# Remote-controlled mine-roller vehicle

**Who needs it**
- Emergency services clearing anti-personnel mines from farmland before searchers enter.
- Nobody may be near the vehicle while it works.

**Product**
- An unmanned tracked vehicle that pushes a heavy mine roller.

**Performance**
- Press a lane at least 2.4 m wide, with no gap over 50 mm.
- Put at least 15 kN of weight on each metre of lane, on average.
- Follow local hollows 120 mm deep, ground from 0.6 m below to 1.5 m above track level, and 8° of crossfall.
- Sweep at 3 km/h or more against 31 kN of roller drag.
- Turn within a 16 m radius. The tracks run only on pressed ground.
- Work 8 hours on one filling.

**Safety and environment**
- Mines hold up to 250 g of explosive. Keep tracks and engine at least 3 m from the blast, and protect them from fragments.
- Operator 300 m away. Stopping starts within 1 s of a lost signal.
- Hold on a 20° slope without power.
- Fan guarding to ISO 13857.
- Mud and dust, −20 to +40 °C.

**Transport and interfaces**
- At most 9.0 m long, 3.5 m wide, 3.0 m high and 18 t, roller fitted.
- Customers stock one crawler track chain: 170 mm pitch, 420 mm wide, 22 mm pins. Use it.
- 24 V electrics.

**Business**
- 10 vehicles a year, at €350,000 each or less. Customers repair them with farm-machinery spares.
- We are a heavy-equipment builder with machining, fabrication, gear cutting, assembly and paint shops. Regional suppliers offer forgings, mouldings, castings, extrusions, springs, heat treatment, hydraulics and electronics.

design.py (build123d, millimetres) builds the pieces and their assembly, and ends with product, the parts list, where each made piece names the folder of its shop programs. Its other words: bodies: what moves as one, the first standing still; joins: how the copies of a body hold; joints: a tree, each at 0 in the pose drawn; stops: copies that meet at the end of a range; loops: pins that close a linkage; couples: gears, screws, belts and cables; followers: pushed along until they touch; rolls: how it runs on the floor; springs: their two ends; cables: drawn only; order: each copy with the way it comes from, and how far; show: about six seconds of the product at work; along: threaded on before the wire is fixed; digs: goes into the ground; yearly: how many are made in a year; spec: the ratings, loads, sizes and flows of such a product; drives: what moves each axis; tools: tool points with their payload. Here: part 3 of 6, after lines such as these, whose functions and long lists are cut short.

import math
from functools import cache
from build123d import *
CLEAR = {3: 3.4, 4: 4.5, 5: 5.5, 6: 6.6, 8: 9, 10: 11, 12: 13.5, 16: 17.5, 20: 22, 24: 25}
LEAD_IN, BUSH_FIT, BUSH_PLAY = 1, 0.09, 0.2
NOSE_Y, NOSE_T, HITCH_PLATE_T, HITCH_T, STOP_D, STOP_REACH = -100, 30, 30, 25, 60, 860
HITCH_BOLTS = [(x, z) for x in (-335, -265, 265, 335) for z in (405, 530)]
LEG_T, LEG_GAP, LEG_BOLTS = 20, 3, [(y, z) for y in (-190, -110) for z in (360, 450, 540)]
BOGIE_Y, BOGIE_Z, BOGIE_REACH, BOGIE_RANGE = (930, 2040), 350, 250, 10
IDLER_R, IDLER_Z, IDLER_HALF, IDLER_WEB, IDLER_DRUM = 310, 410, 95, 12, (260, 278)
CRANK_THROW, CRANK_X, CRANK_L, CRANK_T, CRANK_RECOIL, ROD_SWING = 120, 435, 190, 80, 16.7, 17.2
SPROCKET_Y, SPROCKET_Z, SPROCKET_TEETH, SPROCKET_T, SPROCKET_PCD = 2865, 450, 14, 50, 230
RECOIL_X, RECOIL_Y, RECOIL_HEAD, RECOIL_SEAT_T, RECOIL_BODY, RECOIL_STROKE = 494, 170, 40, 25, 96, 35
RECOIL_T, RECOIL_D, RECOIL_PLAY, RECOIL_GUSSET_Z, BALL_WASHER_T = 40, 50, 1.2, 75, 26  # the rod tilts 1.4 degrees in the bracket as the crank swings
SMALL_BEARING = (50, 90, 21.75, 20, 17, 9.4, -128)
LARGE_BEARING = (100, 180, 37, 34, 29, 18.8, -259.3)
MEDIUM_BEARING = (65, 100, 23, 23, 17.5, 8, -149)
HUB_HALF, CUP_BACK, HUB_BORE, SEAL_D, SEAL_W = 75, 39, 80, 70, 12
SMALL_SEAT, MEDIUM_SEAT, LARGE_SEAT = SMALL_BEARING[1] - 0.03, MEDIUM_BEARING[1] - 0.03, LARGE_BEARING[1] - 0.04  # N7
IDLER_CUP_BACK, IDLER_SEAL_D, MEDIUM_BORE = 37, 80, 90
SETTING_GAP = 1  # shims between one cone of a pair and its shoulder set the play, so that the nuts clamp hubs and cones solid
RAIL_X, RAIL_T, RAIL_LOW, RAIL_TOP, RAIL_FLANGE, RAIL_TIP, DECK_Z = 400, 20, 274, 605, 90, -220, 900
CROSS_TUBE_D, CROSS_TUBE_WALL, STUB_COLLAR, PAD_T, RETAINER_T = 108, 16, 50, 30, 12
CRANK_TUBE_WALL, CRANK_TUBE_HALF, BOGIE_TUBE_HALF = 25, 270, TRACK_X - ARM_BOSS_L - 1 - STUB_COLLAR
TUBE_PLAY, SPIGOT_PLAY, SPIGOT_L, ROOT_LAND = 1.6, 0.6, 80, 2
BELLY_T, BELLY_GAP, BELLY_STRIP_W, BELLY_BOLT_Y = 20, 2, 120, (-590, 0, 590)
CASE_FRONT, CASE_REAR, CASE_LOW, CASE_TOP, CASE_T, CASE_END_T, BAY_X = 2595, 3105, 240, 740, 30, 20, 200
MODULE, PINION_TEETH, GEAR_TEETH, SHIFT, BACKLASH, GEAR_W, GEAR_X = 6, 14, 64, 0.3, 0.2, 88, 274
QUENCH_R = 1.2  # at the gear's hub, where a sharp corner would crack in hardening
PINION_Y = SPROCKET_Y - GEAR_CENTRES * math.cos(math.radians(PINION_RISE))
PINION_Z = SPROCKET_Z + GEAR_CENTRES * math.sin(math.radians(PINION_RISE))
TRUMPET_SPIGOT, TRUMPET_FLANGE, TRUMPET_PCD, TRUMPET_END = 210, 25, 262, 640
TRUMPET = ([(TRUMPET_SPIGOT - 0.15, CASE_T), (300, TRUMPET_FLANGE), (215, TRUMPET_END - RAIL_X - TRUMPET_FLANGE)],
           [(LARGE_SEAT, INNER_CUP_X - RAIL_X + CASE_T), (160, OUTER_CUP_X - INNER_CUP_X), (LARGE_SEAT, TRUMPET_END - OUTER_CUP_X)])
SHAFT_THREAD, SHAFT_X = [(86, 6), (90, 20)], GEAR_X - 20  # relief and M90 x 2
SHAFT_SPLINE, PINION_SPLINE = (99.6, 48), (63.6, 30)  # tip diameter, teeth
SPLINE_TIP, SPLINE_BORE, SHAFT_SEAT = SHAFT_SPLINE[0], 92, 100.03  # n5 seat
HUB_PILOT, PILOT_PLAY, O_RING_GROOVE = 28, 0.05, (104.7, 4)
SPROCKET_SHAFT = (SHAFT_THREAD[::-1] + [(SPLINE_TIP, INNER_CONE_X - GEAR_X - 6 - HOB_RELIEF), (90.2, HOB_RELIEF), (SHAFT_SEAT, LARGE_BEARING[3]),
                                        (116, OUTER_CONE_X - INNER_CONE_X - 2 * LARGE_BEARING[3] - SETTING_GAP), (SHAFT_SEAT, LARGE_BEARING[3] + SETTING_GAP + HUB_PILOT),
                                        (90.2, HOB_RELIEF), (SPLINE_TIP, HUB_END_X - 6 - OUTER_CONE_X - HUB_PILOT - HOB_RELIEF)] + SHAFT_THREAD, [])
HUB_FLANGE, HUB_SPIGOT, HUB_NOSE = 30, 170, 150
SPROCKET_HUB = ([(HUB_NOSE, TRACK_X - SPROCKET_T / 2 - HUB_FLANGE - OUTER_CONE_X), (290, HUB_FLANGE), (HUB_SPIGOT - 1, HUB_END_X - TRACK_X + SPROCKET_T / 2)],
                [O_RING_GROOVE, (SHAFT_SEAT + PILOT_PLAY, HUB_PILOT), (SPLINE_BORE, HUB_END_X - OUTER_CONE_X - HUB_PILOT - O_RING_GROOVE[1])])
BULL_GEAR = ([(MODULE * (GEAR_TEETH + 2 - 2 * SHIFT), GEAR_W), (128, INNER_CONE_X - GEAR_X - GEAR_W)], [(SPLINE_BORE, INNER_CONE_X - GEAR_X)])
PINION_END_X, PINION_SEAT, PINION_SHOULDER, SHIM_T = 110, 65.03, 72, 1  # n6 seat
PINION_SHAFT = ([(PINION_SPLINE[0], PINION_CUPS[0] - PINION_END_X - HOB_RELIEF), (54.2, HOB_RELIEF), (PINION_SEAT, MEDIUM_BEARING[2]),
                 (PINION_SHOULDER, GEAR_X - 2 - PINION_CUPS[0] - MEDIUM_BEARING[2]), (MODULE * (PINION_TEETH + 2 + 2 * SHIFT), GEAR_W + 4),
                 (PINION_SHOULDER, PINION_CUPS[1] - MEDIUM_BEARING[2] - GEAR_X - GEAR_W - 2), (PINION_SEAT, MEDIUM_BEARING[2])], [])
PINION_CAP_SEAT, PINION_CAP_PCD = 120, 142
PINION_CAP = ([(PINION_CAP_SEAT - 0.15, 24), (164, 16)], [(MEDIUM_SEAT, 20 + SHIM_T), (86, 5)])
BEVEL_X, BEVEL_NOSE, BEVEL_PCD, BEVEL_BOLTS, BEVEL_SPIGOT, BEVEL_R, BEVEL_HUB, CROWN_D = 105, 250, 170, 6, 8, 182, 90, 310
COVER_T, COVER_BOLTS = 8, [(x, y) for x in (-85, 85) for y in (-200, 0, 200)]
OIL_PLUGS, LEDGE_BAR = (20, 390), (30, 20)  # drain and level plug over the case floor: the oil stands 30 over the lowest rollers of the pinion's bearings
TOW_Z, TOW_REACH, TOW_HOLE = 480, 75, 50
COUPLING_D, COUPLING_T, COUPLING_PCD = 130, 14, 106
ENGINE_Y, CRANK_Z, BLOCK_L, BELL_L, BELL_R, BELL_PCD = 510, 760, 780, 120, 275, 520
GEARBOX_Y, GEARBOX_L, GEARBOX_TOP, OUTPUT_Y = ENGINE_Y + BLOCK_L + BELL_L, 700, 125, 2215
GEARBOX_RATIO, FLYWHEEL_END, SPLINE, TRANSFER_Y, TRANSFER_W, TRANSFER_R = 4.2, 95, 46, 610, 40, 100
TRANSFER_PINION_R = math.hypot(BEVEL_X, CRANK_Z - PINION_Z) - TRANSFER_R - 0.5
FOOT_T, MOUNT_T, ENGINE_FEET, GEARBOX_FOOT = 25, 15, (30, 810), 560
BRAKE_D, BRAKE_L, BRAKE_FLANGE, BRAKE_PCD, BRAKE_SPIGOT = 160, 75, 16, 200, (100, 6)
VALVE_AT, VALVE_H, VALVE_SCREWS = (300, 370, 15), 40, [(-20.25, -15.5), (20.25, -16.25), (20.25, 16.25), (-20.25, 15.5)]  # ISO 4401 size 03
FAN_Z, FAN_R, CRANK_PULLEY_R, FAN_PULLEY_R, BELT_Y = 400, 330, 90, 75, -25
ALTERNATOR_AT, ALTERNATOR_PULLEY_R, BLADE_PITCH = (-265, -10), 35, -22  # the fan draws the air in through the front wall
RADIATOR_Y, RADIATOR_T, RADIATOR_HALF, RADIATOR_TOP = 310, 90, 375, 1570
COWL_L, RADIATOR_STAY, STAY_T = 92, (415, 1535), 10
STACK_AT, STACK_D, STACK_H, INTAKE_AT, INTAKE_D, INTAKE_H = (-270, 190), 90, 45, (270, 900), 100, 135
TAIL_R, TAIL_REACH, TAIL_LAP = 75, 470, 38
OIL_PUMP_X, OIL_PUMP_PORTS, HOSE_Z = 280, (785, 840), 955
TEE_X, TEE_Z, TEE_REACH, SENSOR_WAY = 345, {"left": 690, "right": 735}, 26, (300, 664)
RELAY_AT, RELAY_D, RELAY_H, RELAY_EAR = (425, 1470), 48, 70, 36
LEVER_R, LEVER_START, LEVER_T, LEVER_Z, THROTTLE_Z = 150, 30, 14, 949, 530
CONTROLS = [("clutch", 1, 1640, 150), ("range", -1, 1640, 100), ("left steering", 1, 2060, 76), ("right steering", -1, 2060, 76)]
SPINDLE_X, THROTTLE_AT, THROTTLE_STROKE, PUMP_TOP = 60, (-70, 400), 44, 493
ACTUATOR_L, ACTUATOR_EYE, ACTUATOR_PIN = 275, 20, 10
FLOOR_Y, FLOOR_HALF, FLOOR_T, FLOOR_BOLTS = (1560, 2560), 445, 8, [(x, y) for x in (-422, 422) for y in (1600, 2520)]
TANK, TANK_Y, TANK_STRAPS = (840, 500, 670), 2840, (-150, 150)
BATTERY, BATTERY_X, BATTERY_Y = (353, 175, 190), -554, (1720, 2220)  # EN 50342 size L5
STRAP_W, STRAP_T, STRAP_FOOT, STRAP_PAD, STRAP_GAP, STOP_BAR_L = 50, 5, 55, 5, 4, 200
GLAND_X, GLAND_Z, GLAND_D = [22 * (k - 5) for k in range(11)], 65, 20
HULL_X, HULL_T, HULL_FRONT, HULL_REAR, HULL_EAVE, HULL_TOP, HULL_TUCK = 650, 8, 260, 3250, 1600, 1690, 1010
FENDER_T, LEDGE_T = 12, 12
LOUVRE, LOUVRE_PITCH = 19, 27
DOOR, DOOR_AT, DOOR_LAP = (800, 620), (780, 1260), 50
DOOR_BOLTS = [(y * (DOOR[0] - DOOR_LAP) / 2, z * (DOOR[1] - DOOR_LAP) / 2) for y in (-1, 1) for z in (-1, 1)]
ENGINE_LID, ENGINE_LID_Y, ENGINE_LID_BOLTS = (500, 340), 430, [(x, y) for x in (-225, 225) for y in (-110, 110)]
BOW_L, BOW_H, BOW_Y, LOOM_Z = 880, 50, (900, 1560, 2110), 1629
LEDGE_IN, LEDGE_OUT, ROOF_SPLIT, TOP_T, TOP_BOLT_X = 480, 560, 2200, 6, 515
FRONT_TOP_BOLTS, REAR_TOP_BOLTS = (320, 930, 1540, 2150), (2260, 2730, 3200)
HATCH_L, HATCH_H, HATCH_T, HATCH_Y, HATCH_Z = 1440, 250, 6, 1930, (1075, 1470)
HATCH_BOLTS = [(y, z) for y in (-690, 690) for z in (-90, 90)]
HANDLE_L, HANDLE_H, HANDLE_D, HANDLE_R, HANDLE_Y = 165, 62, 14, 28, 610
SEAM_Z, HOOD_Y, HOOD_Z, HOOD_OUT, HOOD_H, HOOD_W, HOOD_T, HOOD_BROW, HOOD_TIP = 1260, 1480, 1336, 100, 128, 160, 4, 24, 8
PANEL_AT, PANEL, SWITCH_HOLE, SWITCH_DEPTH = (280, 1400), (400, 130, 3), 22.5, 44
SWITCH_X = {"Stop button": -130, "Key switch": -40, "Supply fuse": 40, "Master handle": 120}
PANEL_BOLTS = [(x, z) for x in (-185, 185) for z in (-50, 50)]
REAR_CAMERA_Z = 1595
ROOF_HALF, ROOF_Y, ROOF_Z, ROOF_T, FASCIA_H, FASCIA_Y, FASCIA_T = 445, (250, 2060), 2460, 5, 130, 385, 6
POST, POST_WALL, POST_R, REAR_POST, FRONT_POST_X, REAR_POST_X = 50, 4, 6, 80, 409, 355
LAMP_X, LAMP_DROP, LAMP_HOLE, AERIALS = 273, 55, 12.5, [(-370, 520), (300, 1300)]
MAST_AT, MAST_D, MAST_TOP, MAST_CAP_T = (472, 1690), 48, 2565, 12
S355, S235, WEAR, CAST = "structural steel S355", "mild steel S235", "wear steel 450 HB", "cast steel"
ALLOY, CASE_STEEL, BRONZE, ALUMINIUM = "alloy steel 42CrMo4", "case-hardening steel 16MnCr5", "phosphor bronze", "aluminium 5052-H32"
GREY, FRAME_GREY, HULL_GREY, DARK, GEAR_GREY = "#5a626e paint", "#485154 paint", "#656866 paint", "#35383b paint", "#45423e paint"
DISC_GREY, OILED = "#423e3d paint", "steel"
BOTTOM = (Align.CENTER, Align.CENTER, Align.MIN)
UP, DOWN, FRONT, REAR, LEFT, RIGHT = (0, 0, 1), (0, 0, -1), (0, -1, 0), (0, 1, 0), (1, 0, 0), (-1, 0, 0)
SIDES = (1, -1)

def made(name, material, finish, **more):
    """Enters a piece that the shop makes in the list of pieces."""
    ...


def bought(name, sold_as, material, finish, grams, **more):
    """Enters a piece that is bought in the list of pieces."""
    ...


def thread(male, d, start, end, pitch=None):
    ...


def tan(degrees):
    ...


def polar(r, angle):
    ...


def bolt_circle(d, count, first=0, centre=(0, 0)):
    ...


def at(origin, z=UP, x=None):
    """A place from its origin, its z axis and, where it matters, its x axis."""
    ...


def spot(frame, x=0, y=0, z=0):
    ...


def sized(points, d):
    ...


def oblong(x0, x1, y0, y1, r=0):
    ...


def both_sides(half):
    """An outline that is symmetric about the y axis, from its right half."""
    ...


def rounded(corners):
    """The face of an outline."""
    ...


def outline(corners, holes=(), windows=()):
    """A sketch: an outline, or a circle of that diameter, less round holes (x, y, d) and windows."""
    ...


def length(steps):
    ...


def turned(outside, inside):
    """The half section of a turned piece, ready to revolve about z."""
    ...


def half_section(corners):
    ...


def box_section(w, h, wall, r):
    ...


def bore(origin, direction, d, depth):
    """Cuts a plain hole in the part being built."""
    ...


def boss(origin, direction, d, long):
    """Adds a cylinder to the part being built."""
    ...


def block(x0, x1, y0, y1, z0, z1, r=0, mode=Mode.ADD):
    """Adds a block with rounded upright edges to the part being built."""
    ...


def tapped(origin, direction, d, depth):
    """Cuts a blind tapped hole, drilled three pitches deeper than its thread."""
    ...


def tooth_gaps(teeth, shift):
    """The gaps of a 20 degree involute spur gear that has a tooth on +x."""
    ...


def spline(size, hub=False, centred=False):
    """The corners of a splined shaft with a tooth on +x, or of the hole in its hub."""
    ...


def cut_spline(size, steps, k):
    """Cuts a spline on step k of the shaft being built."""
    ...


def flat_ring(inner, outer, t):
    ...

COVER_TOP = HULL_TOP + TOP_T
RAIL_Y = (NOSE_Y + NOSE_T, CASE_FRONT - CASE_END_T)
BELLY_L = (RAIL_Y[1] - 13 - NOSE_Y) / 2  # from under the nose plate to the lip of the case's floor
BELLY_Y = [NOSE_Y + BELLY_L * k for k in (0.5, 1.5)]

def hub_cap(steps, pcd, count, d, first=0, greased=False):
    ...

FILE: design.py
@made("Recoil bracket", S355, GEAR_GREY)
def make_recoil_bracket():
    root = RAIL_X - RECOIL_X
    with BuildPart() as part:
        extrude(outline([(root, -125), (80, -88, 60), (80, 88, 60), (root, 125)], [(0, 0, RECOIL_D)]), RECOIL_T)
    return part.part


@made("Recoil gusset", S355, GEAR_GREY)
def make_recoil_gusset():
    with BuildPart() as part:
        extrude(outline([(0, 0), (125, 0), (125, 20), (20, 150), (0, 150)]), RAIL_T)
    return part.part


# ======================================================================== Final drives
@made("Bull gear", CASE_STEEL, OILED)
def make_bull_gear():
    with BuildPart() as part:
        revolve(turned(*BULL_GEAR), Axis.Z)
        fillet(part.edges().filter_by(GeomType.CIRCLE).filter_by_position(Axis.Z, GEAR_W - 0.1, GEAR_W + 0.1).sort_by(SortBy.RADIUS)[0], QUENCH_R)
        extrude(tooth_gaps(GEAR_TEETH, -SHIFT), GEAR_W, dir=UP, mode=Mode.SUBTRACT)
        extrude(rounded(spline(SHAFT_SPLINE, hub=True)), length(BULL_GEAR[0]), mode=Mode.SUBTRACT)
    return part.part


@made("Pinion shaft", CASE_STEEL, OILED)
def make_pinion_shaft():
    """Teeth and bearing seats are case-hardened; the spline and its relief are masked and stay tough."""
    steps = PINION_SHAFT[0]
    with BuildPart() as part:
        revolve(turned(*PINION_SHAFT), Axis.Z)
        extrude([Pos(0, 0, length(steps[:4])) * gap for gap in tooth_gaps(PINION_TEETH, SHIFT)], steps[4][1], dir=UP, mode=Mode.SUBTRACT)
        cut_spline(PINION_SPLINE, steps, 0)
    return part.part


SHAFT_L = length(SPROCKET_SHAFT[0])
SPLINED_STEPS = [k for k, (d, _) in enumerate(SPROCKET_SHAFT[0]) if d == SPLINE_TIP]


@made("Sprocket shaft", ALLOY, OILED, threads=[thread(True, 90, (0, 0, a), (0, 0, b), 2) for a, b in ((0, SHAFT_THREAD[1][1]), (SHAFT_L, SHAFT_L - SHAFT_THREAD[1][1]))])
def make_sprocket_shaft():
    with BuildPart() as part:
        revolve(turned(*SPROCKET_SHAFT), Axis.Z)
        for k in SPLINED_STEPS:
            cut_spline(SHAFT_SPLINE, SPROCKET_SHAFT[0], k)
    return part.part


@made("Sprocket hub", ALLOY, GEAR_GREY)
def make_sprocket_hub():
    with BuildPart() as part:
        revolve(turned(*SPROCKET_HUB), Axis.Z)
        extrude(rounded(spline(SHAFT_SPLINE, hub=True, centred=True)), length(SPROCKET_HUB[0]), mode=Mode.SUBTRACT)
        for x, y in bolt_circle(SPROCKET_PCD, 8):
            bore((x, y, SPROCKET_HUB[0][0][1]), UP, 20, HUB_FLANGE)
    return part.part


@made("Axle trumpet", "ductile iron", GEAR_GREY)
def make_axle_trumpet():
    return hub_cap(TRUMPET, TRUMPET_PCD, 8, 16, 22.5)


@made("Pinion cap", S355, GEAR_GREY)
def make_pinion_cap():
    return hub_cap(PINION_CAP, PINION_CAP_PCD, 4, 10, 45)


CASE_Y, CASE_HALF, CHAMBER_X = (CASE_FRONT + CASE_REAR) / 2, (CASE_REAR - CASE_FRONT) / 2, (BAY_X + RAIL_X) / 2
CASE_PINION, CASE_SHAFT = (PINION_Y - CASE_Y, PINION_Z - CASE_LOW), (SPROCKET_Y - CASE_Y, SPROCKET_Z - CASE_LOW)
CASE_H = CASE_TOP - CASE_LOW


def case_wall(holes):
    """Adds a wall of the axle case, tapped along its top for the cover. The bearing bores are cut small, and bored in line once the case is welded."""
    extrude(outline(oblong(-CASE_HALF, CASE_HALF, 0, CASE_H), holes), CASE_T)
    for _, y in COVER_BOLTS[:3]:
        tapped((y, CASE_H, CASE_T / 2), FRONT, 10, 22)


@made("Case side wall", S355, GEAR_GREY)
def make_case_side_wall():
    with BuildPart() as part:
        case_wall([(*CASE_SHAFT, TRUMPET_SPIGOT), (*CASE_PINION, PINION_CAP_SEAT)]
                  + sized(bolt_circle(TRUMPET_PCD, 8, 22.5, CASE_SHAFT), 16) + sized(bolt_circle(PINION_CAP_PCD, 4, 45, CASE_PINION), 10))
    return part.part


def case_inner_wall(s):
    centre = (s * CASE_PINION[0], CASE_PINION[1])
    with BuildPart() as part:
        case_wall([(*centre, MEDIUM_BORE)] + sized(bolt_circle(BEVEL_PCD, BEVEL_BOLTS, 0, centre), CLEAR[16]))
        bore((*centre, CASE_T), DOWN, MEDIUM_SEAT, MEDIUM_BEARING[4])
    return part.part


@made("Left inner wall", S355, GEAR_GREY)
def make_left_inner_wall():
    return case_inner_wall(1)


@made("Right inner wall", S355, GEAR_GREY)
def make_right_inner_wall():
    return case_inner_wall(-1)


@made("Case floor", S355, GEAR_GREY)
def make_case_floor():
    with BuildPart() as part:
        extrude(outline(oblong(-RAIL_X - 12, RAIL_X + 12, -CASE_HALF - CASE_END_T - 12, CASE_HALF + CASE_END_T + 12, 10)), RAIL_T)
    return part.part


@made("Case front", S355, GEAR_GREY)
def make_case_front():
    with BuildPart() as part:
        extrude(outline(both_sides([(RAIL_X, 0), (RAIL_X, CASE_H), (BAY_X, CASE_H), (BAY_X, 190, 20)])), CASE_END_T)
    return part.part


@made("Case rear", S355, GEAR_GREY)
def make_case_rear():
    with BuildPart() as part:
        extrude(outline(oblong(-RAIL_X, RAIL_X, 0, DECK_Z - CASE_LOW), [(s * CHAMBER_X, z, 24) for s in SIDES for z in OIL_PLUGS]), CASE_END_T)  # M24 x 1.5
    return part.part


@made("Towing lug", S355, GEAR_GREY)
def make_towing_lug():
    """Takes a 17 t shackle for recovery and lashing, in line with an inner wall of the case"""
    with BuildPart() as part:
        extrude(outline([(0, -110), (TOW_REACH + 60, -45, 50), (TOW_REACH + 60, 45, 50), (0, 110)], [(TOW_REACH, 0, TOW_HOLE)]), CASE_T)
    return part.part


@made("Cover ledge", S355, GEAR_GREY)
def make_cover_ledge():
    with BuildPart() as part:
        Box(*LEDGE_BAR, RAIL_X - BAY_X - 2 * CASE_T)
    return part.part

@made("Gear cover", S355, GEAR_GREY)
def make_gear_cover():
    """Cover, trumpet, pinion cap and bevel gearbox close the oil bath on liquid gasket, which is not drawn"""
    with BuildPart() as part:
        extrude(outline(oblong(-99, 99, -CASE_HALF - CASE_END_T + 2, CASE_HALF - 1, 6), sized(COVER_BOLTS, CLEAR[10]) + [(0, 0, 10)]), COVER_T)  # M10 x 1 for the breather
    return part.part


def taper_cup(size):
    _, outer, _, _, wide, _, apex = size
    with BuildPart() as part:
        revolve(half_section([(0.04 - apex * tan(16), 0), (outer / 2, 0, 1.5), (outer / 2, wide), (0.04 + (wide - apex) * tan(16), wide)]), Axis.Z)
    return part.part


def taper_cone(size):
    """The inner ring with the envelope of its rollers."""
    d, _, total, wide, _, roller, apex = size
    low, high = total - 0.87 * wide, total - 0.25 * wide
    r_low, r_high = (low - apex) * tan(16), (high - apex) * tan(16)
    with BuildPart() as part:
        revolve(half_section([(d / 2, total - wide), (r_low - 0.8 * roller, total - wide), (r_low - 0.8 * roller, low + 1), (r_low, low), (r_high, high),
                              (r_high - 0.6 * roller, high + 2), (r_high - 0.6 * roller, total), (d / 2, total, 1.5)]), Axis.Z)
    return part.part


SMALL_NAME, LARGE_NAME = "taper roller bearing 30210, 50 x 90 x 21.75", "taper roller bearing 30220, 100 x 180 x 37"


@bought("Small bearing cup", SMALL_NAME, "bearing steel 100Cr6", "ground steel", 178)
def make_small_bearing_cup():
    return taper_cup(SMALL_BEARING)


@bought("Small bearing cone", SMALL_NAME, "bearing steel 100Cr6", "ground steel", 362)
def make_small_bearing_cone():
    return taper_cone(SMALL_BEARING)


@bought("Large bearing cup", LARGE_NAME, "bearing steel 100Cr6", "ground steel", 1200)
def make_large_bearing_cup():
    return taper_cup(LARGE_BEARING)


@bought("Large bearing cone", LARGE_NAME, "bearing steel 100Cr6", "ground steel", 2450)
def make_large_bearing_cone():
    return taper_cone(LARGE_BEARING)


MEDIUM_NAME = "taper roller bearing 32013, 65 x 100 x 23"


@bought("Medium bearing cup", MEDIUM_NAME, "bearing steel 100Cr6", "ground steel", 200)
def make_medium_bearing_cup():
    return taper_cup(MEDIUM_BEARING)


@bought("Medium bearing cone", MEDIUM_NAME, "bearing steel 100Cr6", "ground steel", 430)
def make_medium_bearing_cone():
    return taper_cone(MEDIUM_BEARING)


CASSETTE = "cassette shaft seal {}, nbr, with its own running sleeve, mud labyrinth and three dirt lips"


def shaft_seal(d, outer, w):
    """A cassette seal: its lips run inside it on its own sleeve. The labyrinth's mouth faces the soil at z = 0; the inside is left out"""
    r, h = d / 2, (outer - d) / 2
    ring = [(0.7, 0), (0.7, 0.2), (0.78, 0.2), (0.78, 0), (0.93, 0), (1, 0.1), (1, 0.9), (0.93, 1), (0.72, 1), (0.72, 0.75),
            (0.25, 0.75), (0.25, 1), (0.07, 1), (0, 0.9), (0, 0.1), (0.07, 0)]
    with BuildPart() as part:
        revolve(half_section([(r + a * h, b * w) for a, b in ring]), Axis.Z)
    return part.part


@bought("Wheel seal", CASSETTE.format("70 x 90 x 12"), "rubber", "black rubber", 110)
def make_wheel_seal():
    return shaft_seal(SEAL_D, SMALL_BEARING[1], SEAL_W)


@bought("Idler seal", CASSETTE.format("80 x 100 x 12"), "rubber", "black rubber", 125)
def make_idler_seal():
    return shaft_seal(IDLER_SEAL_D, MEDIUM_BEARING[1], SEAL_W)


@bought("Sprocket seal", CASSETTE.format("150 x 180 x 15"), "rubber", "black rubber", 400)
def make_sprocket_seal():
    return shaft_seal(HUB_NOSE, LARGE_BEARING[1], 15)


@bought("Hub O-ring", "O-ring 100 x 3, nbr", "rubber", "black rubber", 3)
def make_hub_o_ring():
    with BuildPart() as part:
        Torus((SHAFT_SEAT + O_RING_GROOVE[0]) / 4, 1.5)
    return part.part


@bought("Axle shims", "shim rings DIN 988 50 x 62, picked from 0.1 to 1", "steel", "steel", 8)
def make_axle_shims():
    return flat_ring(SMALL_BEARING[0] + 0.2, 62, SETTING_GAP)


@bought("Shaft shims", "shim rings DIN 988 100 x 120, picked from 0.1 to 1", "steel", "steel", 27)
def make_shaft_shims():
    return flat_ring(LARGE_BEARING[0] + 0.2, 120, SETTING_GAP)


@bought("Shim pack", "shim rings DIN 988 80 x 100, picked from 0.1 to 1", "steel", "steel", 22)
def make_shim_pack():
    return flat_ring(80, MEDIUM_BEARING[1] - 0.2, SHIM_T)


def slotted_nut(d, outer, high, slot):
    with BuildPart() as part:
        extrude(outline(outer, [(0, 0, d)]), high)
        with PolarLocations(outer / 2, 4):
            Box(0.8 * slot, slot, 2 * high, mode=Mode.SUBTRACT)
    return part.part


@bought("Axle nut", "self-locking slotted bearing nut GUK M45 x 1.5", "steel", "blackened steel", 130, threads=[thread(False, 45, (0, 0, 0), (0, 0, 12), 1.5)])
def make_axle_nut():
    return slotted_nut(45, 65, 12, 6)


@bought("Idler nut", "self-locking slotted bearing nut GUK M60 x 2", "steel", "blackened steel", 220, threads=[thread(False, 60, (0, 0, 0), (0, 0, 14), 2)])
def make_idler_nut():
    return slotted_nut(60, 80, 14, 7)


@bought("Shaft nut", "self-locking slotted bearing nut GUK M90 x 2", "steel", "blackened steel", 600, threads=[thread(False, 90, (0, 0, 0), (0, 0, 20), 2)])
def make_shaft_nut():
    return slotted_nut(90, 120, 20, 10)


@bought("Oil plug", "screw plug DIN 908 M24 x 1.5 with captive sealing ring", "steel", "zinc steel", 60, threads=[thread(True, 24, (0, 0, 0), (0, 0, -14), 1.5)])
def make_oil_plug():
    with BuildPart() as part:
        boss((0, 0, 0), UP, 29, 4)
        boss((0, 0, 0), DOWN, 24, 14)
        extrude(Pos(0, 0, 4) * hexagon(12), -7.5, mode=Mode.SUBTRACT)
    return part.part


@bought("Breather", "gearbox breather M10 x 1", "brass", "brass", 20, threads=[thread(True, 10, (0, 0, 0), (0, 0, -8), 1)])
def make_breather():
    with BuildPart() as part:
        extrude(hexagon(14), 12)
        boss((0, 0, 0), DOWN, 10, 8)
        bore((0, 0, -8), UP, 5, 16)
        bore((0, -7, 6), REAR, 2, 14)
    return part.part

# ======================================================================== Chassis
CRANK_PIVOT_Z = IDLER_Z + CRANK_THROW
FLANGE_X = RAIL_X - RAIL_T - RAIL_FLANGE / 2
FEET_Y = [ENGINE_Y + y for y in ENGINE_FEET] + [GEARBOX_Y + GEARBOX_FOOT]


@made("Rail web", S355, GEAR_GREY)
def make_rail_web():
    """The rail is a welded channel whose web rises to the fenders: the brake is too short to fold it"""
    corners = [(RAIL_TIP, RAIL_LOW), (RAIL_Y[1], RAIL_LOW), (RAIL_Y[1], DECK_Z), (HULL_FRONT, DECK_Z), (HULL_FRONT, RAIL_TOP), (RAIL_TIP, RAIL_TOP)]
    drop = TUBE_PLAY / 2 - 0.1  # the rail rests on its cross tubes
    tubes = [(0, CRANK_PIVOT_Z - drop)] + [(y, BOGIE_Z - drop) for y in BOGIE_Y]
    with BuildPart() as part:
        extrude(outline(corners, sized(tubes, CROSS_TUBE_D + TUBE_PLAY) + sized(LEG_BOLTS, 16)), RAIL_T)
    return part.part


def rail_flange(holes):
    with BuildPart() as part:
        extrude(outline(oblong(-RAIL_FLANGE / 2, RAIL_FLANGE / 2, *RAIL_Y), holes), RAIL_T)
    return part.part


@made("Lower flange", S355, GEAR_GREY)
def make_lower_flange():
    return rail_flange([(0, y + dy, 16) for y in BELLY_Y for dy in BELLY_BOLT_Y])


@made("Upper flange", S355, GEAR_GREY)
def make_upper_flange():
    return rail_flange([(0, y, 16) for y in FEET_Y + [RADIATOR_Y]])


def cross_tube(half, wall):
    with BuildPart() as part:
        extrude(outline(CROSS_TUBE_D, [(0, 0, CROSS_TUBE_D - 2 * wall)]), half, both=True)
        bore((0, 0, 0), LEFT, 7, CROSS_TUBE_D)  # vent
    return part.part


@made("Bogie cross tube", S355, GEAR_GREY)
def make_bogie_cross_tube():
    return cross_tube(BOGIE_TUBE_HALF, CROSS_TUBE_WALL)


@made("Crank cross tube", S355, GEAR_GREY)
def make_crank_cross_tube():
    return cross_tube(CRANK_TUBE_HALF, CRANK_TUBE_WALL)


@made("Nose plate", S355, GEAR_GREY)
def make_nose_plate():
    with BuildPart() as part:
        extrude(outline(oblong(RAIL_T - RAIL_X, RAIL_X - RAIL_T, RAIL_LOW, RAIL_TOP), sized(HITCH_BOLTS, 24)), NOSE_T)
    return part.part


@made("Nose deck", S355, GEAR_GREY)
def make_nose_deck():
    with BuildPart() as part:
        extrude(outline(oblong(8 - RAIL_X, RAIL_X - 8, NOSE_Y + 15, HULL_FRONT - HULL_T)), HULL_T)
    return part.part


@made("Quarter plate", S355, GEAR_GREY)
def make_quarter_plate():
    with BuildPart() as part:
        extrude(outline(oblong(-CASE_HALF - 70, CASE_HALF + CASE_END_T, -22, DECK_Z - CASE_TOP)), HULL_T)
    return part.part


@made("Belly strip", S355, GEAR_GREY)
def make_belly_strip():
    """Welded between the lower flanges, it backs the belly plates' edges and closes their joint."""
    a = FLANGE_X - RAIL_FLANGE / 2
    with BuildPart() as part:
        extrude(outline(oblong(-a, a, -BELLY_STRIP_W / 2, BELLY_STRIP_W / 2)), RAIL_T)
    return part.part


@made("Belly plate", WEAR, GEAR_GREY)
def make_belly_plate():
    with BuildPart() as part:
        extrude(outline(oblong(-RAIL_X, RAIL_X, (BELLY_GAP - BELLY_L) / 2, (BELLY_L - BELLY_GAP) / 2, 20), [(s * FLANGE_X, y, CLEAR[16]) for s in SIDES for y in BELLY_BOLT_Y]), BELLY_T)
    return part.part


# ======================================================================== Armoured hull
WALL_IN, TUB_REAR = HULL_X - HULL_T, CASE_REAR + CASE_END_T
SHOULDER = Vector(LEDGE_OUT - WALL_IN, 0, HULL_TOP - LEDGE_T - HULL_EAVE)
TUCK = Vector(0, HULL_REAR - TUB_REAR, HULL_TUCK - DECK_Z)


def louvres(x0, x1, low, count):
    """ISO 13857: slots under 20 keep a hand from the fan."""
    return [oblong(x0, x1, low + LOUVRE_PITCH * k, low + LOUVRE_PITCH * k + LOUVRE, 9) for k in range(count)]


@made("Fender", S355, HULL_GREY)
def make_fender():
    """Both fenders are drilled alike: the oil tank takes the holes of a battery strap."""
    holes = [(x, y, 12) for x, y in FLOOR_BOLTS if x > 0] + [(TANK[0] / 2 + STRAP_FOOT - 20, TANK_Y + y, 10) for y in TANK_STRAPS]
    holes += [(-BATTERY_X, y + s * (BATTERY[0] / 2 + STRAP_FOOT - 20), 10) for y in BATTERY_Y for s in SIDES]
    holes += [(RELAY_AT[0], RELAY_AT[1] + s * RELAY_EAR, 8) for s in SIDES]
    with BuildPart() as part:
        extrude(outline(oblong(RAIL_X - RAIL_T, WALL_IN, HULL_FRONT, TUB_REAR), holes), FENDER_T)
        for x, y in COVER_BOLTS[3:]:  # a straight driver reaches the gear cover's outer bolts
            block(CHAMBER_X, CHAMBER_X + x + 14, CASE_Y + y - 16, CASE_Y + y + 16, 0, FENDER_T, 10, Mode.SUBTRACT)
    return part.part


WALL_NUTS = [(HATCH_Y + y, z + dz) for z in HATCH_Z for y, dz in HATCH_BOLTS] + [(DOOR_AT[0] + y, DOOR_AT[1] + z) for y, z in DOOR_BOLTS]


@made("Side wall", WEAR, HULL_GREY)
def make_side_wall():
    corners = [(HULL_FRONT, DECK_Z), (TUB_REAR, DECK_Z), (HULL_REAR, HULL_TUCK), (HULL_REAR, HULL_EAVE), (HULL_FRONT, HULL_EAVE)]
    holes = sized(WALL_NUTS, CLEAR[12]) + [(HOOD_Y, HOOD_Z - 40, 16)]
    (y, z), (a, b) = DOOR_AT, (size / 2 - DOOR_LAP for size in DOOR)
    doors = [oblong(HATCH_Y - HATCH_L / 2 + 60, HATCH_Y + HATCH_L / 2 - 60, z - HATCH_H / 2 + 14, z + HATCH_H / 2 - 14, 30) for z in HATCH_Z]
    with BuildPart() as part:
        extrude(outline(corners, holes, doors + [oblong(y - a, y + a, z - b, z + b, 10)]), HULL_T)  # engine opening
    return part.part


@made("Engine door", WEAR, HULL_GREY)
def make_engine_door():
    """Lets the cooling air out, and opens on the filters, the injection pump and the rocker covers"""
    a, b = DOOR[0] / 2, DOOR[1] / 2
    end, low = a - DOOR_LAP - 5, -(19 * LOUVRE_PITCH + LOUVRE) / 2
    with BuildPart() as part:
        extrude(outline(oblong(-a, a, -b, b, 12), sized(DOOR_BOLTS, CLEAR[12]), louvres(-end, -20, low, 20) + louvres(20, end, low, 20)), HULL_T)
    return part.part


@made("Hatch", WEAR, HULL_GREY)
def make_hatch():
    with BuildPart() as part:
        extrude(outline(oblong(-HATCH_L / 2, HATCH_L / 2, -HATCH_H / 2, HATCH_H / 2, 12), sized(HATCH_BOLTS, CLEAR[12])), HATCH_T)
    return part.part


def bow(long, high):
    with BuildPart() as part:
        with BuildLine(Plane.XZ):
            FilletPolyline((-long / 2, 0), (-long / 2, high), (long / 2, high), (long / 2, 0), radius=HANDLE_R)
        with BuildSketch():
            with Locations((-long / 2, 0)):
                Circle(HANDLE_D / 2)
        sweep()
    return part.part


@made("Handle", S235, DARK)
def make_handle():
    return bow(HANDLE_L, HANDLE_H)


@made("Cable bow", S235, HULL_GREY)
def make_cable_bow():
    return bow(BOW_L, BOW_H)


@made("Lashing tab", S355, DARK)
def make_lashing_tab():
    with BuildPart() as part:
        extrude(outline([(0, 0), (34, 0, 12), (34, 36, 12), (14, 50, 10), (14, 125, 6), (0, 125)], [(18, 18, 14)]), HULL_T)
    return part.part


SEAM_L, SEAM_BAR = HULL_REAR - HOOD_Y - HOOD_W / 2 - 20, (12, 30)


@made("Seam strip", S235, HULL_GREY)
def make_seam_strip():
    with BuildPart() as part:
        Box(*SEAM_BAR, SEAM_L, align=BOTTOM)
    return part.part


@made("Stop bar", S235, HULL_GREY)
def make_stop_bar():
    with BuildPart() as part:
        Box(*SEAM_BAR, STOP_BAR_L)
    return part.part


@made("Camera hood", S235, DARK)
def make_camera_hood():
    """A roof with two three-cornered cheeks: x along the wall, y out from it, z down."""
    a, t = HOOD_W / 2, HOOD_T
    with BuildPart() as part:
        section = outline([(a, HOOD_H), (a - t, HOOD_H), (a - t, t, t), (t - a, t, t), (t - a, HOOD_H), (-a, HOOD_H), (-a, 0, 2 * t), (a, 0, 2 * t)])
        extrude(Plane.XZ * section, HOOD_OUT, dir=REAR)
        extrude(Plane.YZ * rounded([(HOOD_OUT, HOOD_BROW), (HOOD_OUT, HOOD_H), (HOOD_TIP, HOOD_H)]), a, both=True, mode=Mode.SUBTRACT)
    return part.part


@made("Shoulder plate", WEAR, HULL_GREY)
def make_shoulder_plate():
    with BuildPart() as part:
        extrude(outline(oblong(0, SHOULDER.length, (HULL_FRONT - HULL_REAR) / 2, (HULL_REAR - HULL_FRONT) / 2)), HULL_T)
    return part.part


@made("Top ledge", S355, HULL_GREY)
def make_top_ledge():
    with BuildPart() as part:
        extrude(outline(oblong(LEDGE_IN, LEDGE_OUT, HULL_FRONT, HULL_REAR), [(TOP_BOLT_X, y, 12) for y in FRONT_TOP_BOLTS + REAR_TOP_BOLTS]), LEDGE_T)
    return part.part


GABLE = [(HULL_X, HULL_EAVE + 4), (LEDGE_OUT + 4, HULL_TOP)]
FRONT_CABLE = (GLAND_X[6], LOOM_Z)


@made("Front wall", WEAR, HULL_GREY)
def make_front_wall():
    corners = both_sides([(RAIL_X, RAIL_TOP), (RAIL_X, DECK_Z, 10), (HULL_X, DECK_Z)] + GABLE)
    holes = sized([FRONT_CABLE, SENSOR_WAY] + [(TEE_X, z) for z in TEE_Z.values()], GLAND_D) + [(s * RADIATOR_STAY[0], RADIATOR_STAY[1], CLEAR[16]) for s in SIDES]
    with BuildPart() as part:
        extrude(outline(corners, holes, louvres(-365, -15, 812, 26) + louvres(15, 365, 812, 26)), HULL_T)  # air inlet
    return part.part


@made("Rear wall", WEAR, HULL_GREY)
def make_rear_wall():
    px, pz = PANEL_AT
    holes = [(0, REAR_CAMERA_Z, 16)] + [(px + x, pz + z, 8) for x, z in PANEL_BOLTS]
    with BuildPart() as part:
        extrude(outline(both_sides([(HULL_X, HULL_TUCK)] + GABLE), holes, [oblong(px - 165, px + 165, pz - 40, pz + 40, 10)]), HULL_T)
    return part.part


@made("Rear tuck plate", WEAR, HULL_GREY)
def make_rear_tuck_plate():
    with BuildPart() as part:
        extrude(outline(oblong(-HULL_X, HULL_X, 0, TUCK.length)), HULL_T)
    return part.part


def top_cover(y0, y1, bolts, holes, windows=()):
    with BuildPart() as part:
        extrude(outline(oblong(10 - LEDGE_OUT, LEDGE_OUT - 10, y0, y1, 10), [(s * TOP_BOLT_X, y, CLEAR[12]) for s in SIDES for y in bolts] + holes, windows), TOP_T)
    return part.part


FRONT_POST_Y, REAR_POST_Y = FASCIA_Y + FASCIA_T + POST / 2, ROOF_Y[1] - 10 - FASCIA_T - POST / 2
LAMP_WAY, BEACON_WAY, AERIAL_WAYS = (FRONT_POST_X, FRONT_POST_Y), (MAST_AT[0] - 8, MAST_AT[1]), [(s * REAR_POST_X, REAR_POST_Y) for s in (-1, 1)]


@made("Front top cover", S355, HULL_GREY)
def make_front_top_cover():
    pipes = [(x, ENGINE_Y + y, d + 16) for (x, y), d in ((STACK_AT, STACK_D), (INTAKE_AT, INTAKE_D))]
    ways = sized([LAMP_WAY, BEACON_WAY, *AERIAL_WAYS], GLAND_D)  # M20 x 1.5 for glands
    nuts = [(x, ENGINE_LID_Y + y, CLEAR[12]) for x, y in ENGINE_LID_BOLTS]
    a, b = ENGINE_LID[0] / 2 - 50, ENGINE_LID[1] / 2 - 15
    return top_cover(HULL_FRONT - HULL_T, ROOF_SPLIT - 1, FRONT_TOP_BOLTS, pipes + ways + nuts, [oblong(-a, a, ENGINE_LID_Y - b, ENGINE_LID_Y + b, 30)])


@made("Engine lid", S355, HULL_GREY)
def make_engine_lid():
    """Opens over the radiator's cap and the fan belt"""
    a, b = ENGINE_LID
    with BuildPart() as part:
        extrude(outline(oblong(-a / 2, a / 2, -b / 2, b / 2, 20), sized(ENGINE_LID_BOLTS, CLEAR[12])), TOP_T)
    return part.part


@made("Rear top cover", S355, HULL_GREY)
def make_rear_top_cover():
    return top_cover(ROOF_SPLIT + 1, HULL_REAR + HULL_T, REAR_TOP_BOLTS, [(-300, TANK_Y, 110)])  # filler


@made("Switch panel", S235, "yellow paint")
def make_switch_panel():
    w, h, t = PANEL
    with BuildPart() as part:  # IEC 60947-5-1 holes for 22 mm controls
        extrude(outline(oblong(-w / 2, w / 2, -h / 2, h / 2, 8), sized(PANEL_BOLTS, CLEAR[8]) + [(x, 0, SWITCH_HOLE) for x in SWITCH_X.values()]), t)
    return part.part


# ======================================================================== Roof
POST_L = ROOF_Z - COVER_TOP - 60  # the posts end under the roof, so that the cables can leave them
FASCIA_X = FRONT_POST_X + POST / 2


@made("Roof", S235, HULL_GREY)
def make_roof():
    with BuildPart() as part:
        extrude(outline(oblong(-ROOF_HALF, ROOF_HALF, *ROOF_Y, 10), sized(AERIALS, 12)), ROOF_T)
    return part.part


@made("Front fascia", S235, DARK)
def make_front_fascia():
    with BuildPart() as part:
        extrude(outline(oblong(-FASCIA_X, FASCIA_X, -FASCIA_H, 0), [(s * LAMP_X, -LAMP_DROP, LAMP_HOLE) for s in SIDES]), FASCIA_T)
    return part.part


@made("Rear fascia", S235, DARK)
def make_rear_fascia():
    with BuildPart() as part:
        extrude(outline(oblong(-FASCIA_X, FASCIA_X, 20 - FASCIA_H, 0)), FASCIA_T)
    return part.part


@made("Side fascia", S235, DARK)
def make_side_fascia():
    with BuildPart() as part:
        extrude(outline([(ROOF_Y[0] + 10, 0), (ROOF_Y[0] + 40, -FASCIA_H, 10), (ROOF_Y[1] - 10, 20 - FASCIA_H), (ROOF_Y[1] - 10, 0)]), FASCIA_T)
    return part.part


@made("Front post", S235, DARK)
def make_front_post():
    with BuildPart() as part:
        extrude(box_section(POST, POST, POST_WALL, POST_R), POST_L)
    return part.part


@made("Rear post", S235, DARK)
def make_rear_post():
    with BuildPart() as part:
        extrude(box_section(REAR_POST, POST, POST_WALL, POST_R), POST_L)
    return part.part


@made("Beacon mast", S235, "#b4b2ac paint")
def make_beacon_mast():
    with BuildPart() as part:
        extrude(outline(MAST_D, [(0, 0, MAST_D - 2 * POST_WALL)]), MAST_TOP - COVER_TOP)
    return part.part


@made("Mast cap", S235, "#b4b2ac paint")
def make_mast_cap():
    with BuildPart() as part:
        extrude(outline(80, [(0, 0, 12)]), MAST_CAP_T)
    return part.part


@made("Mast stay", S235, DARK)
def make_mast_stay():
    """Ties the mast to the roof's fascia"""
    with BuildPart() as part:
        extrude(outline(oblong(FASCIA_X + FASCIA_T - MAST_AT[0], -8, -30, 30), [(0, 0, MAST_D + 0.4)]), HULL_T)
    return part.part


# ======================================================================== Engine and transmission
ENGINE_NAME = "V6 diesel engine 130 kW at 2100 rpm, with fan, silencer, air cleaner, 10 cm3 gear pump, 24 V starter, alternator, fuel solenoid and senders for speed, oil and coolant"
GEARBOX_NAME = "crawler gearbox 4.2:1 forward, neutral and reverse, with main clutch, 15 bar oil pump and two outputs, each with a band brake and an oil-pressed steering clutch that slips at 900 Nm, or at less as its lever eases it, and bears 2 kW of slip"
BRAKE_NAME = "spring-applied multi-disc parking brake 800 Nm, released by 12 bar, with release screws for towing"
BEVEL_NAME = "spiral bevel gearbox 4.4:1, 5000 Nm, one of a pair with opposite output rotation, sealed, hollow output splined to order, 30 teeth of module 2"
ENGINE_BLUE = "#2f4858 paint"
FOOT_Z = RAIL_TOP + MOUNT_T - CRANK_Z
LEVER_TIP = polar(LEVER_R, LEVER_START)
THROTTLE_ANCHOR = (THROTTLE_AT[0] + LEVER_TIP[0], THROTTLE_AT[1] + LEVER_TIP[1] + ACTUATOR_L)
BRACKET_BOLTS = [(-120, 0), (-70, 0)]


def bearer(y):
    """Adds a pair of feet that stand on the rails."""
    block(-FLANGE_X - 35, FLANGE_X + 35, y - 30, y + 30, FOOT_Z, FOOT_Z + FOOT_T, 10)
    for s in SIDES:
        bore((s * FLANGE_X, y, FOOT_Z), UP, CLEAR[16], FOOT_T)


@bought("Engine", ENGINE_NAME, "cast iron", ENGINE_BLUE, 820000,
        threads=[thread(False, 12, (x, BLOCK_L + BELL_L, z), (x, BLOCK_L + BELL_L - 25, z)) for x, z in bolt_circle(BELL_PCD, 6)]
        + [thread(False, 10, (THROTTLE_ANCHOR[0] + x, THROTTLE_ANCHOR[1], PUMP_TOP), (THROTTLE_ANCHOR[0] + x, THROTTLE_ANCHOR[1], PUMP_TOP - 22)) for x, _ in BRACKET_BOLTS])
def make_engine():
    end, (ax, az) = BLOCK_L + BELL_L, ALTERNATOR_AT
    with BuildPart() as part:
        block(-190, 190, 0, BLOCK_L, -170, 180, 20)  # crankcase
        block(-150, 150, 60, 720, -330, -170, 50)  # sump
        block(-70, 70, 0, 90, 180, FAN_Z + 60, 20)  # water pump and fan bracket
        block(-105, 105, 350, BLOCK_L, 180, PUMP_TOP, 15)  # injection pump
        boss((0, 350, 430), FRONT, 45, 90)  # fuel solenoid
        for s in SIDES:
            bank = Rot(0, s * 45, 0)
            extrude(bank * Pos(0, 0, 100) * rounded(oblong(-105, 105, 90, 740, 25)), 290)  # cylinder bank
            extrude(bank * Pos(0, 0, 390) * rounded(oblong(-115, 115, 80, 750, 20)), 80)  # head
            for y in (200, 415, 630):
                extrude(bank * Pos(0, y, 470) * rounded(oblong(-80, 80, -95, 95, 30)), 55, taper=10)  # rocker covers
        boss((255, 470, -30), REAR, 125, 315)  # starter
        boss((ax, 90, az), REAR, 160, 190)  # alternator
        boss((ax, 0, az), REAR, 80, 90)
        bore((ax, 0, az), REAR, 25.1, 70)
        bore((ax, 29.8, az), REAR, 50.1, 20.4)
        block(150, 270, 0, 60, 140, 180, 10)
        boss((245, 20, 180), UP, 100, 170)  # oil filter, behind the left door
        block(170, OIL_PUMP_X, OIL_PUMP_PORTS[0] - 25, OIL_PUMP_PORTS[1] + 25, 140, HOSE_Z - CRANK_Z + 40, 10)  # steering pump
        boss((0, BLOCK_L, 0), REAR, 2 * BELL_R - 60, BELL_L)
        boss((0, end - 30, 0), REAR, 2 * BELL_R, 30)
        for y in ENGINE_FEET:
            bearer(y)
        bore((0, end, 0), FRONT, 450, BELL_L - 10)
        bore((0, 0, 0), REAR, 80.1, end)
        bore((0, 0, FAN_Z), REAR, 40.1, 70)
        bore((*THROTTLE_AT, PUMP_TOP), DOWN, 25.1, 60)
        for x, z in bolt_circle(BELL_PCD, 6):
            bore((x, end, z), FRONT, 12, 25)
        for x, _ in BRACKET_BOLTS:
            bore((THROTTLE_ANCHOR[0] + x, THROTTLE_ANCHOR[1], PUMP_TOP), DOWN, 10, 22)
    return part.part


@bought("Crankshaft", ENGINE_NAME, "steel", "steel", 150000)
def make_crankshaft():
    with BuildPart() as part:
        boss((0, 0, BELT_Y - 15), UP, 2 * CRANK_PULLEY_R, 30)
        boss((0, 0, BELT_Y), UP, 100, -BELT_Y - 0.2)
        boss((0, 0, BELT_Y), UP, 80, BLOCK_L + 50)
        boss((0, 0, BLOCK_L + FLYWHEEL_END), DOWN, 430, 84.8)  # flywheel and twin-plate clutch
        extrude(Pos(0, 0, BLOCK_L + FLYWHEEL_END) * hexagon(SPLINE + 0.1), -SPLINE - 2, mode=Mode.SUBTRACT)  # the clutch hub's spline
    return part.part


@bought("Fan", ENGINE_NAME, "steel", "yellow paint", 9000)
def make_fan():
    with BuildPart() as part:
        boss((0, 0, BELT_Y - 15), UP, 2 * FAN_PULLEY_R, 30)
        boss((0, 0, -80), UP, 60, 79.8)
        boss((0, 0, -10), UP, 40, 75)
        boss((0, 0, -100), UP, 150, 45)
        with Locations(*[Rot(0, 0, 60 * k) * Pos((FAN_R + 50) / 2, 0, -78) * Rot(BLADE_PITCH, 0, 0) for k in range(6)]):
            Box(FAN_R - 50, 90, 3)
    return part.part


@bought("Alternator pulley", ENGINE_NAME, "steel", "steel", 1200)
def make_alternator_pulley():
    with BuildPart() as part:
        boss((0, 0, BELT_Y - 15), UP, 2 * ALTERNATOR_PULLEY_R, 30)
        boss((0, 0, BELT_Y), UP, 40, -BELT_Y - 0.2)
        boss((0, 0, BELT_Y), UP, 25, 90)
        boss((0, 0, 30), UP, 50, 20)  # the bearing that locates it
    return part.part


@bought("Fan belt", "stretch-fit ribbed belt 6PK1530", "rubber", "black rubber", 205)
def make_fan_belt():
    """Stretched by 2.5 % round the pulleys of crankshaft, fan and alternator."""
    pulleys = [(Vector(0, 0), CRANK_PULLEY_R), (Vector(0, FAN_Z), FAN_PULLEY_R), (Vector(*ALTERNATOR_AT), ALTERNATOR_PULLEY_R)]
    pairs = list(zip(pulleys, pulleys[1:] + pulleys[:1]))
    leaves = [math.degrees(math.atan2((b - a).Y, (b - a).X) - math.acos((ra - rb) / (b - a).length)) for (a, ra), (b, rb) in pairs]
    with BuildPart() as part:
        with BuildSketch():
            for t, mode in ((5, Mode.ADD), (0, Mode.SUBTRACT)):
                with BuildLine():
                    for k, ((a, ra), (b, rb)) in enumerate(pairs):
                        wrap = (leaves[k] - leaves[k - 1]) % 360
                        ThreePointArc(*[a + polar(ra + t, leaves[k] - share * wrap) for share in (1, 0.5, 0)])
                        Line(a + polar(ra + t, leaves[k]), b + polar(rb + t, leaves[k]))
                make_face(mode=mode)
        extrude(amount=10.5, both=True)
    return part.part


@bought("Silencer", ENGINE_NAME, "steel", "#5a4640 paint", 28000)
def make_silencer():
    x, y = STACK_AT
    with BuildPart() as part:
        boss((x, 110, 680), REAR, 220, 640)
        fillet(part.edges().filter_by(GeomType.CIRCLE), 25)
        boss((x, y, 680), UP, STACK_D, COVER_TOP + STACK_H - CRANK_Z - 680)
        boss((x + 15, 520, 360), UP, 70, 320)
        bore((x, y, 700), UP, STACK_D - 6, 400)
        add(make_engine(), mode=Mode.SUBTRACT)
    return part.part


@bought("Tail pipe", "exhaust elbow 90 degrees, bore 90, leg 470, stainless, with band clamp", "stainless steel", "#5a4640 paint", 2800)
def make_tail_pipe():
    """Blows out to the right, past the roof and the hull's side and away from the intake"""
    with BuildPart() as part:
        with BuildLine(Plane.XZ):
            FilletPolyline((0, -TAIL_LAP), (0, TAIL_R), (-TAIL_REACH, TAIL_R), radius=TAIL_R)
        sweep(Pos(0, 0, -TAIL_LAP) * outline(STACK_D + 4, [(0, 0, STACK_D)]))
        extrude(Pos(0, 0, 4 - TAIL_LAP) * outline(STACK_D + 10, [(0, 0, STACK_D + 2)]), 24)
        boss((STACK_D / 2 + 12, -22, 16 - TAIL_LAP), REAR, 18, 44)  # the clamp's screw
    return part.part


@bought("Air cleaner", ENGINE_NAME, "steel", "black paint", 14000)
def make_air_cleaner():
    """It lies lengthwise: its element draws out forward and leaves by the left door."""
    x, y = INTAKE_AT
    with BuildPart() as part:
        boss((x, 630, 680), REAR, 240, 340)
        fillet(part.edges().filter_by(GeomType.CIRCLE), 20)
        boss((x, 610, 680), REAR, 250, 40)  # end cover
        boss((x, y, 680), UP, INTAKE_D, COVER_TOP + INTAKE_H - CRANK_Z - 680)
        boss((x - 15, 710, 360), UP, 70, 320)
        add(make_engine(), mode=Mode.SUBTRACT)
    return part.part


@bought("Intake hood", "air intake rain cap 100 with band clip", "steel", "#c4c6c8 paint", 1800)
def make_intake_hood():
    r = INTAKE_D / 2
    with BuildPart() as part:
        revolve(half_section([(r, 0), (r + 4, 0), (r + 4, 70), (150, 60), (150, 105, 25), (0, 122), (0, 50), (r, 50)]), Axis.Z)
    return part.part


@bought("Radiator", "tractor radiator 750 x 950 with fan cowl, filled", "brass", "black paint", 105000)
def make_radiator():
    a, t, top = RADIATOR_HALF, RADIATOR_T / 2, RADIATOR_TOP - CRANK_Z
    with BuildPart() as part:
        bearer(0)
        block(-270, 270, -t, t, FOOT_Z, 40, 15)
        block(-a, a, -t, t, 0, 50, 15)
        block(-a, a, 8 - t, t - 8, 50, top - 70)
        block(-a, a, -t, t, top - 70, top, 15)
        boss((0, 0, top), UP, 60, 30)
        for s in SIDES:  # lugs of the top stays
            x, y, z = s * RADIATOR_STAY[0], HULL_FRONT + MOUNT_T - RADIATOR_Y, RADIATOR_STAY[1] - CRANK_Z
            block(*sorted((s * (a - 20), x + s * 32)), y, y + STAY_T, z - 32, z + 32)
            bore((x, y, z), REAR, CLEAR[16], STAY_T)
        boss((0, t - 8, FAN_Z), REAR, 2 * FAN_R + 30, COWL_L)
        bore((0, t - 8, FAN_Z), REAR, 2 * FAN_R + 24, COWL_L)
        with Locations((0, 8 - t, (top - 20) / 2)):
            with GridLocations(30, 0, 23, 1):
                Box(12, 10, top - 140, mode=Mode.SUBTRACT)
    return part.part


@bought("Engine mount", "rubber mounting pad 60 x 15 with a steel spacer tube, bore 17", "rubber", "black rubber", 80)
def make_engine_mount():
    with BuildPart() as part:
        extrude(outline(60, [(0, 0, 17)]), MOUNT_T)
    return part.part


BRAKE_BOLTS = [point for s in SIDES for point in bolt_circle(BRAKE_PCD, 4, 45, (s * BEVEL_X, PINION_Z - CRANK_Z))]
VALVE = at(VALVE_AT, LEFT)

@bought("Gearbox", GEARBOX_NAME, "cast iron", ENGINE_BLUE, 780000,
        threads=[thread(False, 12, (x, GEARBOX_L, z), (x, GEARBOX_L - 25, z)) for x, z in BRAKE_BOLTS]
        + [thread(False, 5, spot(VALVE, x, y), spot(VALVE, x, y, -14)) for x, y in VALVE_SCREWS])
def make_gearbox():
    with BuildPart() as part:
        boss((0, 0, 0), REAR, 2 * BELL_R, 16)
        boss((0, 0, 0), REAR, 470, 125)
        block(-240, 240, 120, GEARBOX_L, -330, GEARBOX_TOP, 40)
        for y in (220, 340, 460):
            block(-256, 256, y - 8, y + 8, -320, 100)
        block(230, VALVE_AT[0], 250, 430, -60, 90, 10)  # steering valve block
        boss((-285, 280, -90), UP, 100, 190)  # oil filter
        boss((0, GEARBOX_L, 40), REAR, 110, 50)  # oil pump
        bearer(GEARBOX_FOOT)
        bore((0, 0, 0), REAR, 440, 90)
        for x, z in bolt_circle(BELL_PCD, 6):
            bore((x, 0, z), REAR, CLEAR[12], 16)
        bore((0, 0, 0), REAR, 60.1, TRANSFER_Y)
        bore((0, TRANSFER_Y - 0.2, 0), REAR, 2 * TRANSFER_PINION_R + 4, TRANSFER_W + 0.4)
        for s in SIDES:
            bore((s * BEVEL_X, GEARBOX_L, PINION_Z - CRANK_Z), FRONT, 60.1, 100)
            bore((s * BEVEL_X, TRANSFER_Y - 0.2, PINION_Z - CRANK_Z), REAR, 2 * TRANSFER_R + 4, TRANSFER_W + 0.4)
            bore((s * BEVEL_X, GEARBOX_L, PINION_Z - CRANK_Z), FRONT, BRAKE_SPIGOT[0], BRAKE_SPIGOT[1] + 2)
        for x, z in BRAKE_BOLTS:
            bore((x, GEARBOX_L, z), FRONT, 12, 25)
        for x, y in VALVE_SCREWS:
            bore(spot(VALVE, x, y), RIGHT, 5, 14)
        for _, s, y, _ in CONTROLS:
            bore((s * SPINDLE_X, y - GEARBOX_Y, GEARBOX_TOP), DOWN, 25.1, 60)
    return part.part


@bought("Gearbox input", GEARBOX_NAME, "steel", "steel", 19000)
def make_gearbox_input():
    with BuildPart() as part:
        boss((0, 0, FLYWHEEL_END - BELL_L), UP, 60, TRANSFER_Y + BELL_L - FLYWHEEL_END)
        boss((0, 0, TRANSFER_Y), UP, 2 * TRANSFER_PINION_R, TRANSFER_W)
        extrude(Pos(0, 0, FLYWHEEL_END - BELL_L) * hexagon(SPLINE), -SPLINE)
    return part.part


def coupling_flange(reach, inside):
    """Adds a shaft with a companion flange whose face is z = 0; it enters its case at z = reach."""
    extrude(outline(COUPLING_D, sized(bolt_circle(COUPLING_PCD, 4, 45), 10)), COUPLING_T)
    boss((0, 0, 0), UP, 72, reach - 0.2)
    boss((0, 0, 0), UP, 60, reach + inside)


COUPLING_THREADS = [thread(False, 10, (x, y, 0), (x, y, COUPLING_T)) for x, y in bolt_circle(COUPLING_PCD, 4, 45)]


@bought("Gearbox output", GEARBOX_NAME, "steel", "steel", 12000)
def make_gearbox_output():
    """The case's rear face is z = 0."""
    with BuildPart() as part:
        boss((0, 0, 0), UP, 60, GEARBOX_L - TRANSFER_Y)
        boss((0, 0, GEARBOX_L - TRANSFER_Y), DOWN, 2 * TRANSFER_R, TRANSFER_W)
        extrude(hexagon(SPLINE), -SPLINE)  # the spline for the brake
    return part.part


BRAKE_REACH = OUTPUT_Y - GEARBOX_Y - GEARBOX_L - BRAKE_L


@bought("Parking brake", BRAKE_NAME, "cast iron", "black paint", 9500)
def make_parking_brake():
    """Its springs hold 800 x 4.4 x 64/14 = 16 kN m at the sprocket whenever the oil is let out: the two hold the machine on 30 degrees."""
    a = BRAKE_D / 2 + 8
    with BuildPart() as part:
        extrude(outline(oblong(-a, a, -a, a, 16), sized(bolt_circle(BRAKE_PCD, 4, 45), CLEAR[12])), BRAKE_FLANGE)
        boss((0, 0, 0), UP, BRAKE_D, BRAKE_L)
        boss((0, 0, 0), DOWN, BRAKE_SPIGOT[0] - PILOT_PLAY, BRAKE_SPIGOT[1])
        chamfer(part.edges().group_by(Axis.Z)[0], LEAD_IN)
        bore((0, 0, BRAKE_L), DOWN, 60.1, 2 * BRAKE_L)
        bore((0, 0, BRAKE_L - 11.8), DOWN, 134, 25.4)
    return part.part


@bought("Brake shaft", BRAKE_NAME, "steel", "steel", 5000, threads=COUPLING_THREADS)
def make_brake_shaft():
    with BuildPart() as part:
        coupling_flange(BRAKE_REACH, BRAKE_L - 0.2)
        boss((0, 0, BRAKE_REACH + 12), UP, 130, 25)  # disc pack
        extrude(Pos(0, 0, BRAKE_REACH + BRAKE_L) * hexagon(SPLINE + 0.1), -SPLINE - 2, mode=Mode.SUBTRACT)
    return part.part


@bought("Brake valve", "3/2 solenoid valve ISO 4401 size 03, 24 V 20 W, spring return to drain", "cast iron", "black paint", 1500)
def make_brake_valve():
    """Feeds the parking brakes and the steering clutches from the gearbox's pump; without current it drains them, which frees the engine and stops both tracks."""
    with BuildPart() as part:
        extrude(outline(oblong(-35, 35, -23, 23, 3), sized(VALVE_SCREWS, CLEAR[5])), VALVE_H)
        boss((-35, 0, VALVE_H / 2 + 1), RIGHT, 36, 65)  # coil
    return part.part


def control_lever(drop):
    """A lever on an upright spindle; its top is z = 0 and its case lies drop below."""
    with BuildPart() as part:
        with BuildSketch(Plane.XY.offset(-LEVER_T)):
            with Locations((LEVER_R / 2, 0)):
                SlotCenterToCenter(LEVER_R, 24)
        extrude(amount=LEVER_T - 8)
        boss((LEVER_R, 0, 0), DOWN, 20, LEVER_T)
        boss((0, 0, 0), DOWN, 40, drop - 0.2)
        boss((0, 0, 0), DOWN, 25, drop + 50)
        bore((LEVER_R, 0, 0), DOWN, 8, LEVER_T)
    return part.part


LEVER_THREAD = [thread(False, 8, (LEVER_R, 0, 0), (LEVER_R, 0, -LEVER_T))]


@bought("Gearbox lever", GEARBOX_NAME, "steel", "zinc steel", 900, threads=LEVER_THREAD)
def make_gearbox_lever():
    return control_lever(LEVER_Z - CRANK_Z - GEARBOX_TOP)


@bought("Throttle lever", ENGINE_NAME, "steel", "zinc steel", 700, threads=LEVER_THREAD)
def make_throttle_lever():
    return control_lever(THROTTLE_Z - PUMP_TOP)


PROP_L = PINION_Y - BEVEL_NOSE - OUTPUT_Y


@bought("Propeller shaft", "cardan shaft 1500 Nm, 250 long, flanges 130", "steel", "black paint", 11000)
def make_propeller_shaft():
    with BuildPart() as part:
        boss((0, 0, 0), UP, 56, PROP_L)
        for z, s in ((0, 1), (PROP_L, -1)):
            extrude(Pos(0, 0, z) * outline(COUPLING_D, sized(bolt_circle(COUPLING_PCD, 4, 45), CLEAR[10])), s * 12)
            boss((-46, 0, z + s * 70), LEFT, 36, 92)  # the joint's cross
            boss((0, -46, z + s * 70), REAR, 34, 92)
            block(-42, 42, -21, 21, *sorted((z + s * 12, z + s * 70)), 8)
            block(-20, 20, -42, 42, *sorted((z + s * 70, z + s * 120)), 8)
    return part.part


BEVEL_THREADS = [thread(False, 16, (x, y, 0), (x, y, -28)) for x, y in bolt_circle(BEVEL_PCD, BEVEL_BOLTS)]
CROWN_W, CROWN_Z = 34.5, {1: -30.2, -1: -125.3}  # both crown wheels lie to the left of their pinions, so that both tracks run the same way
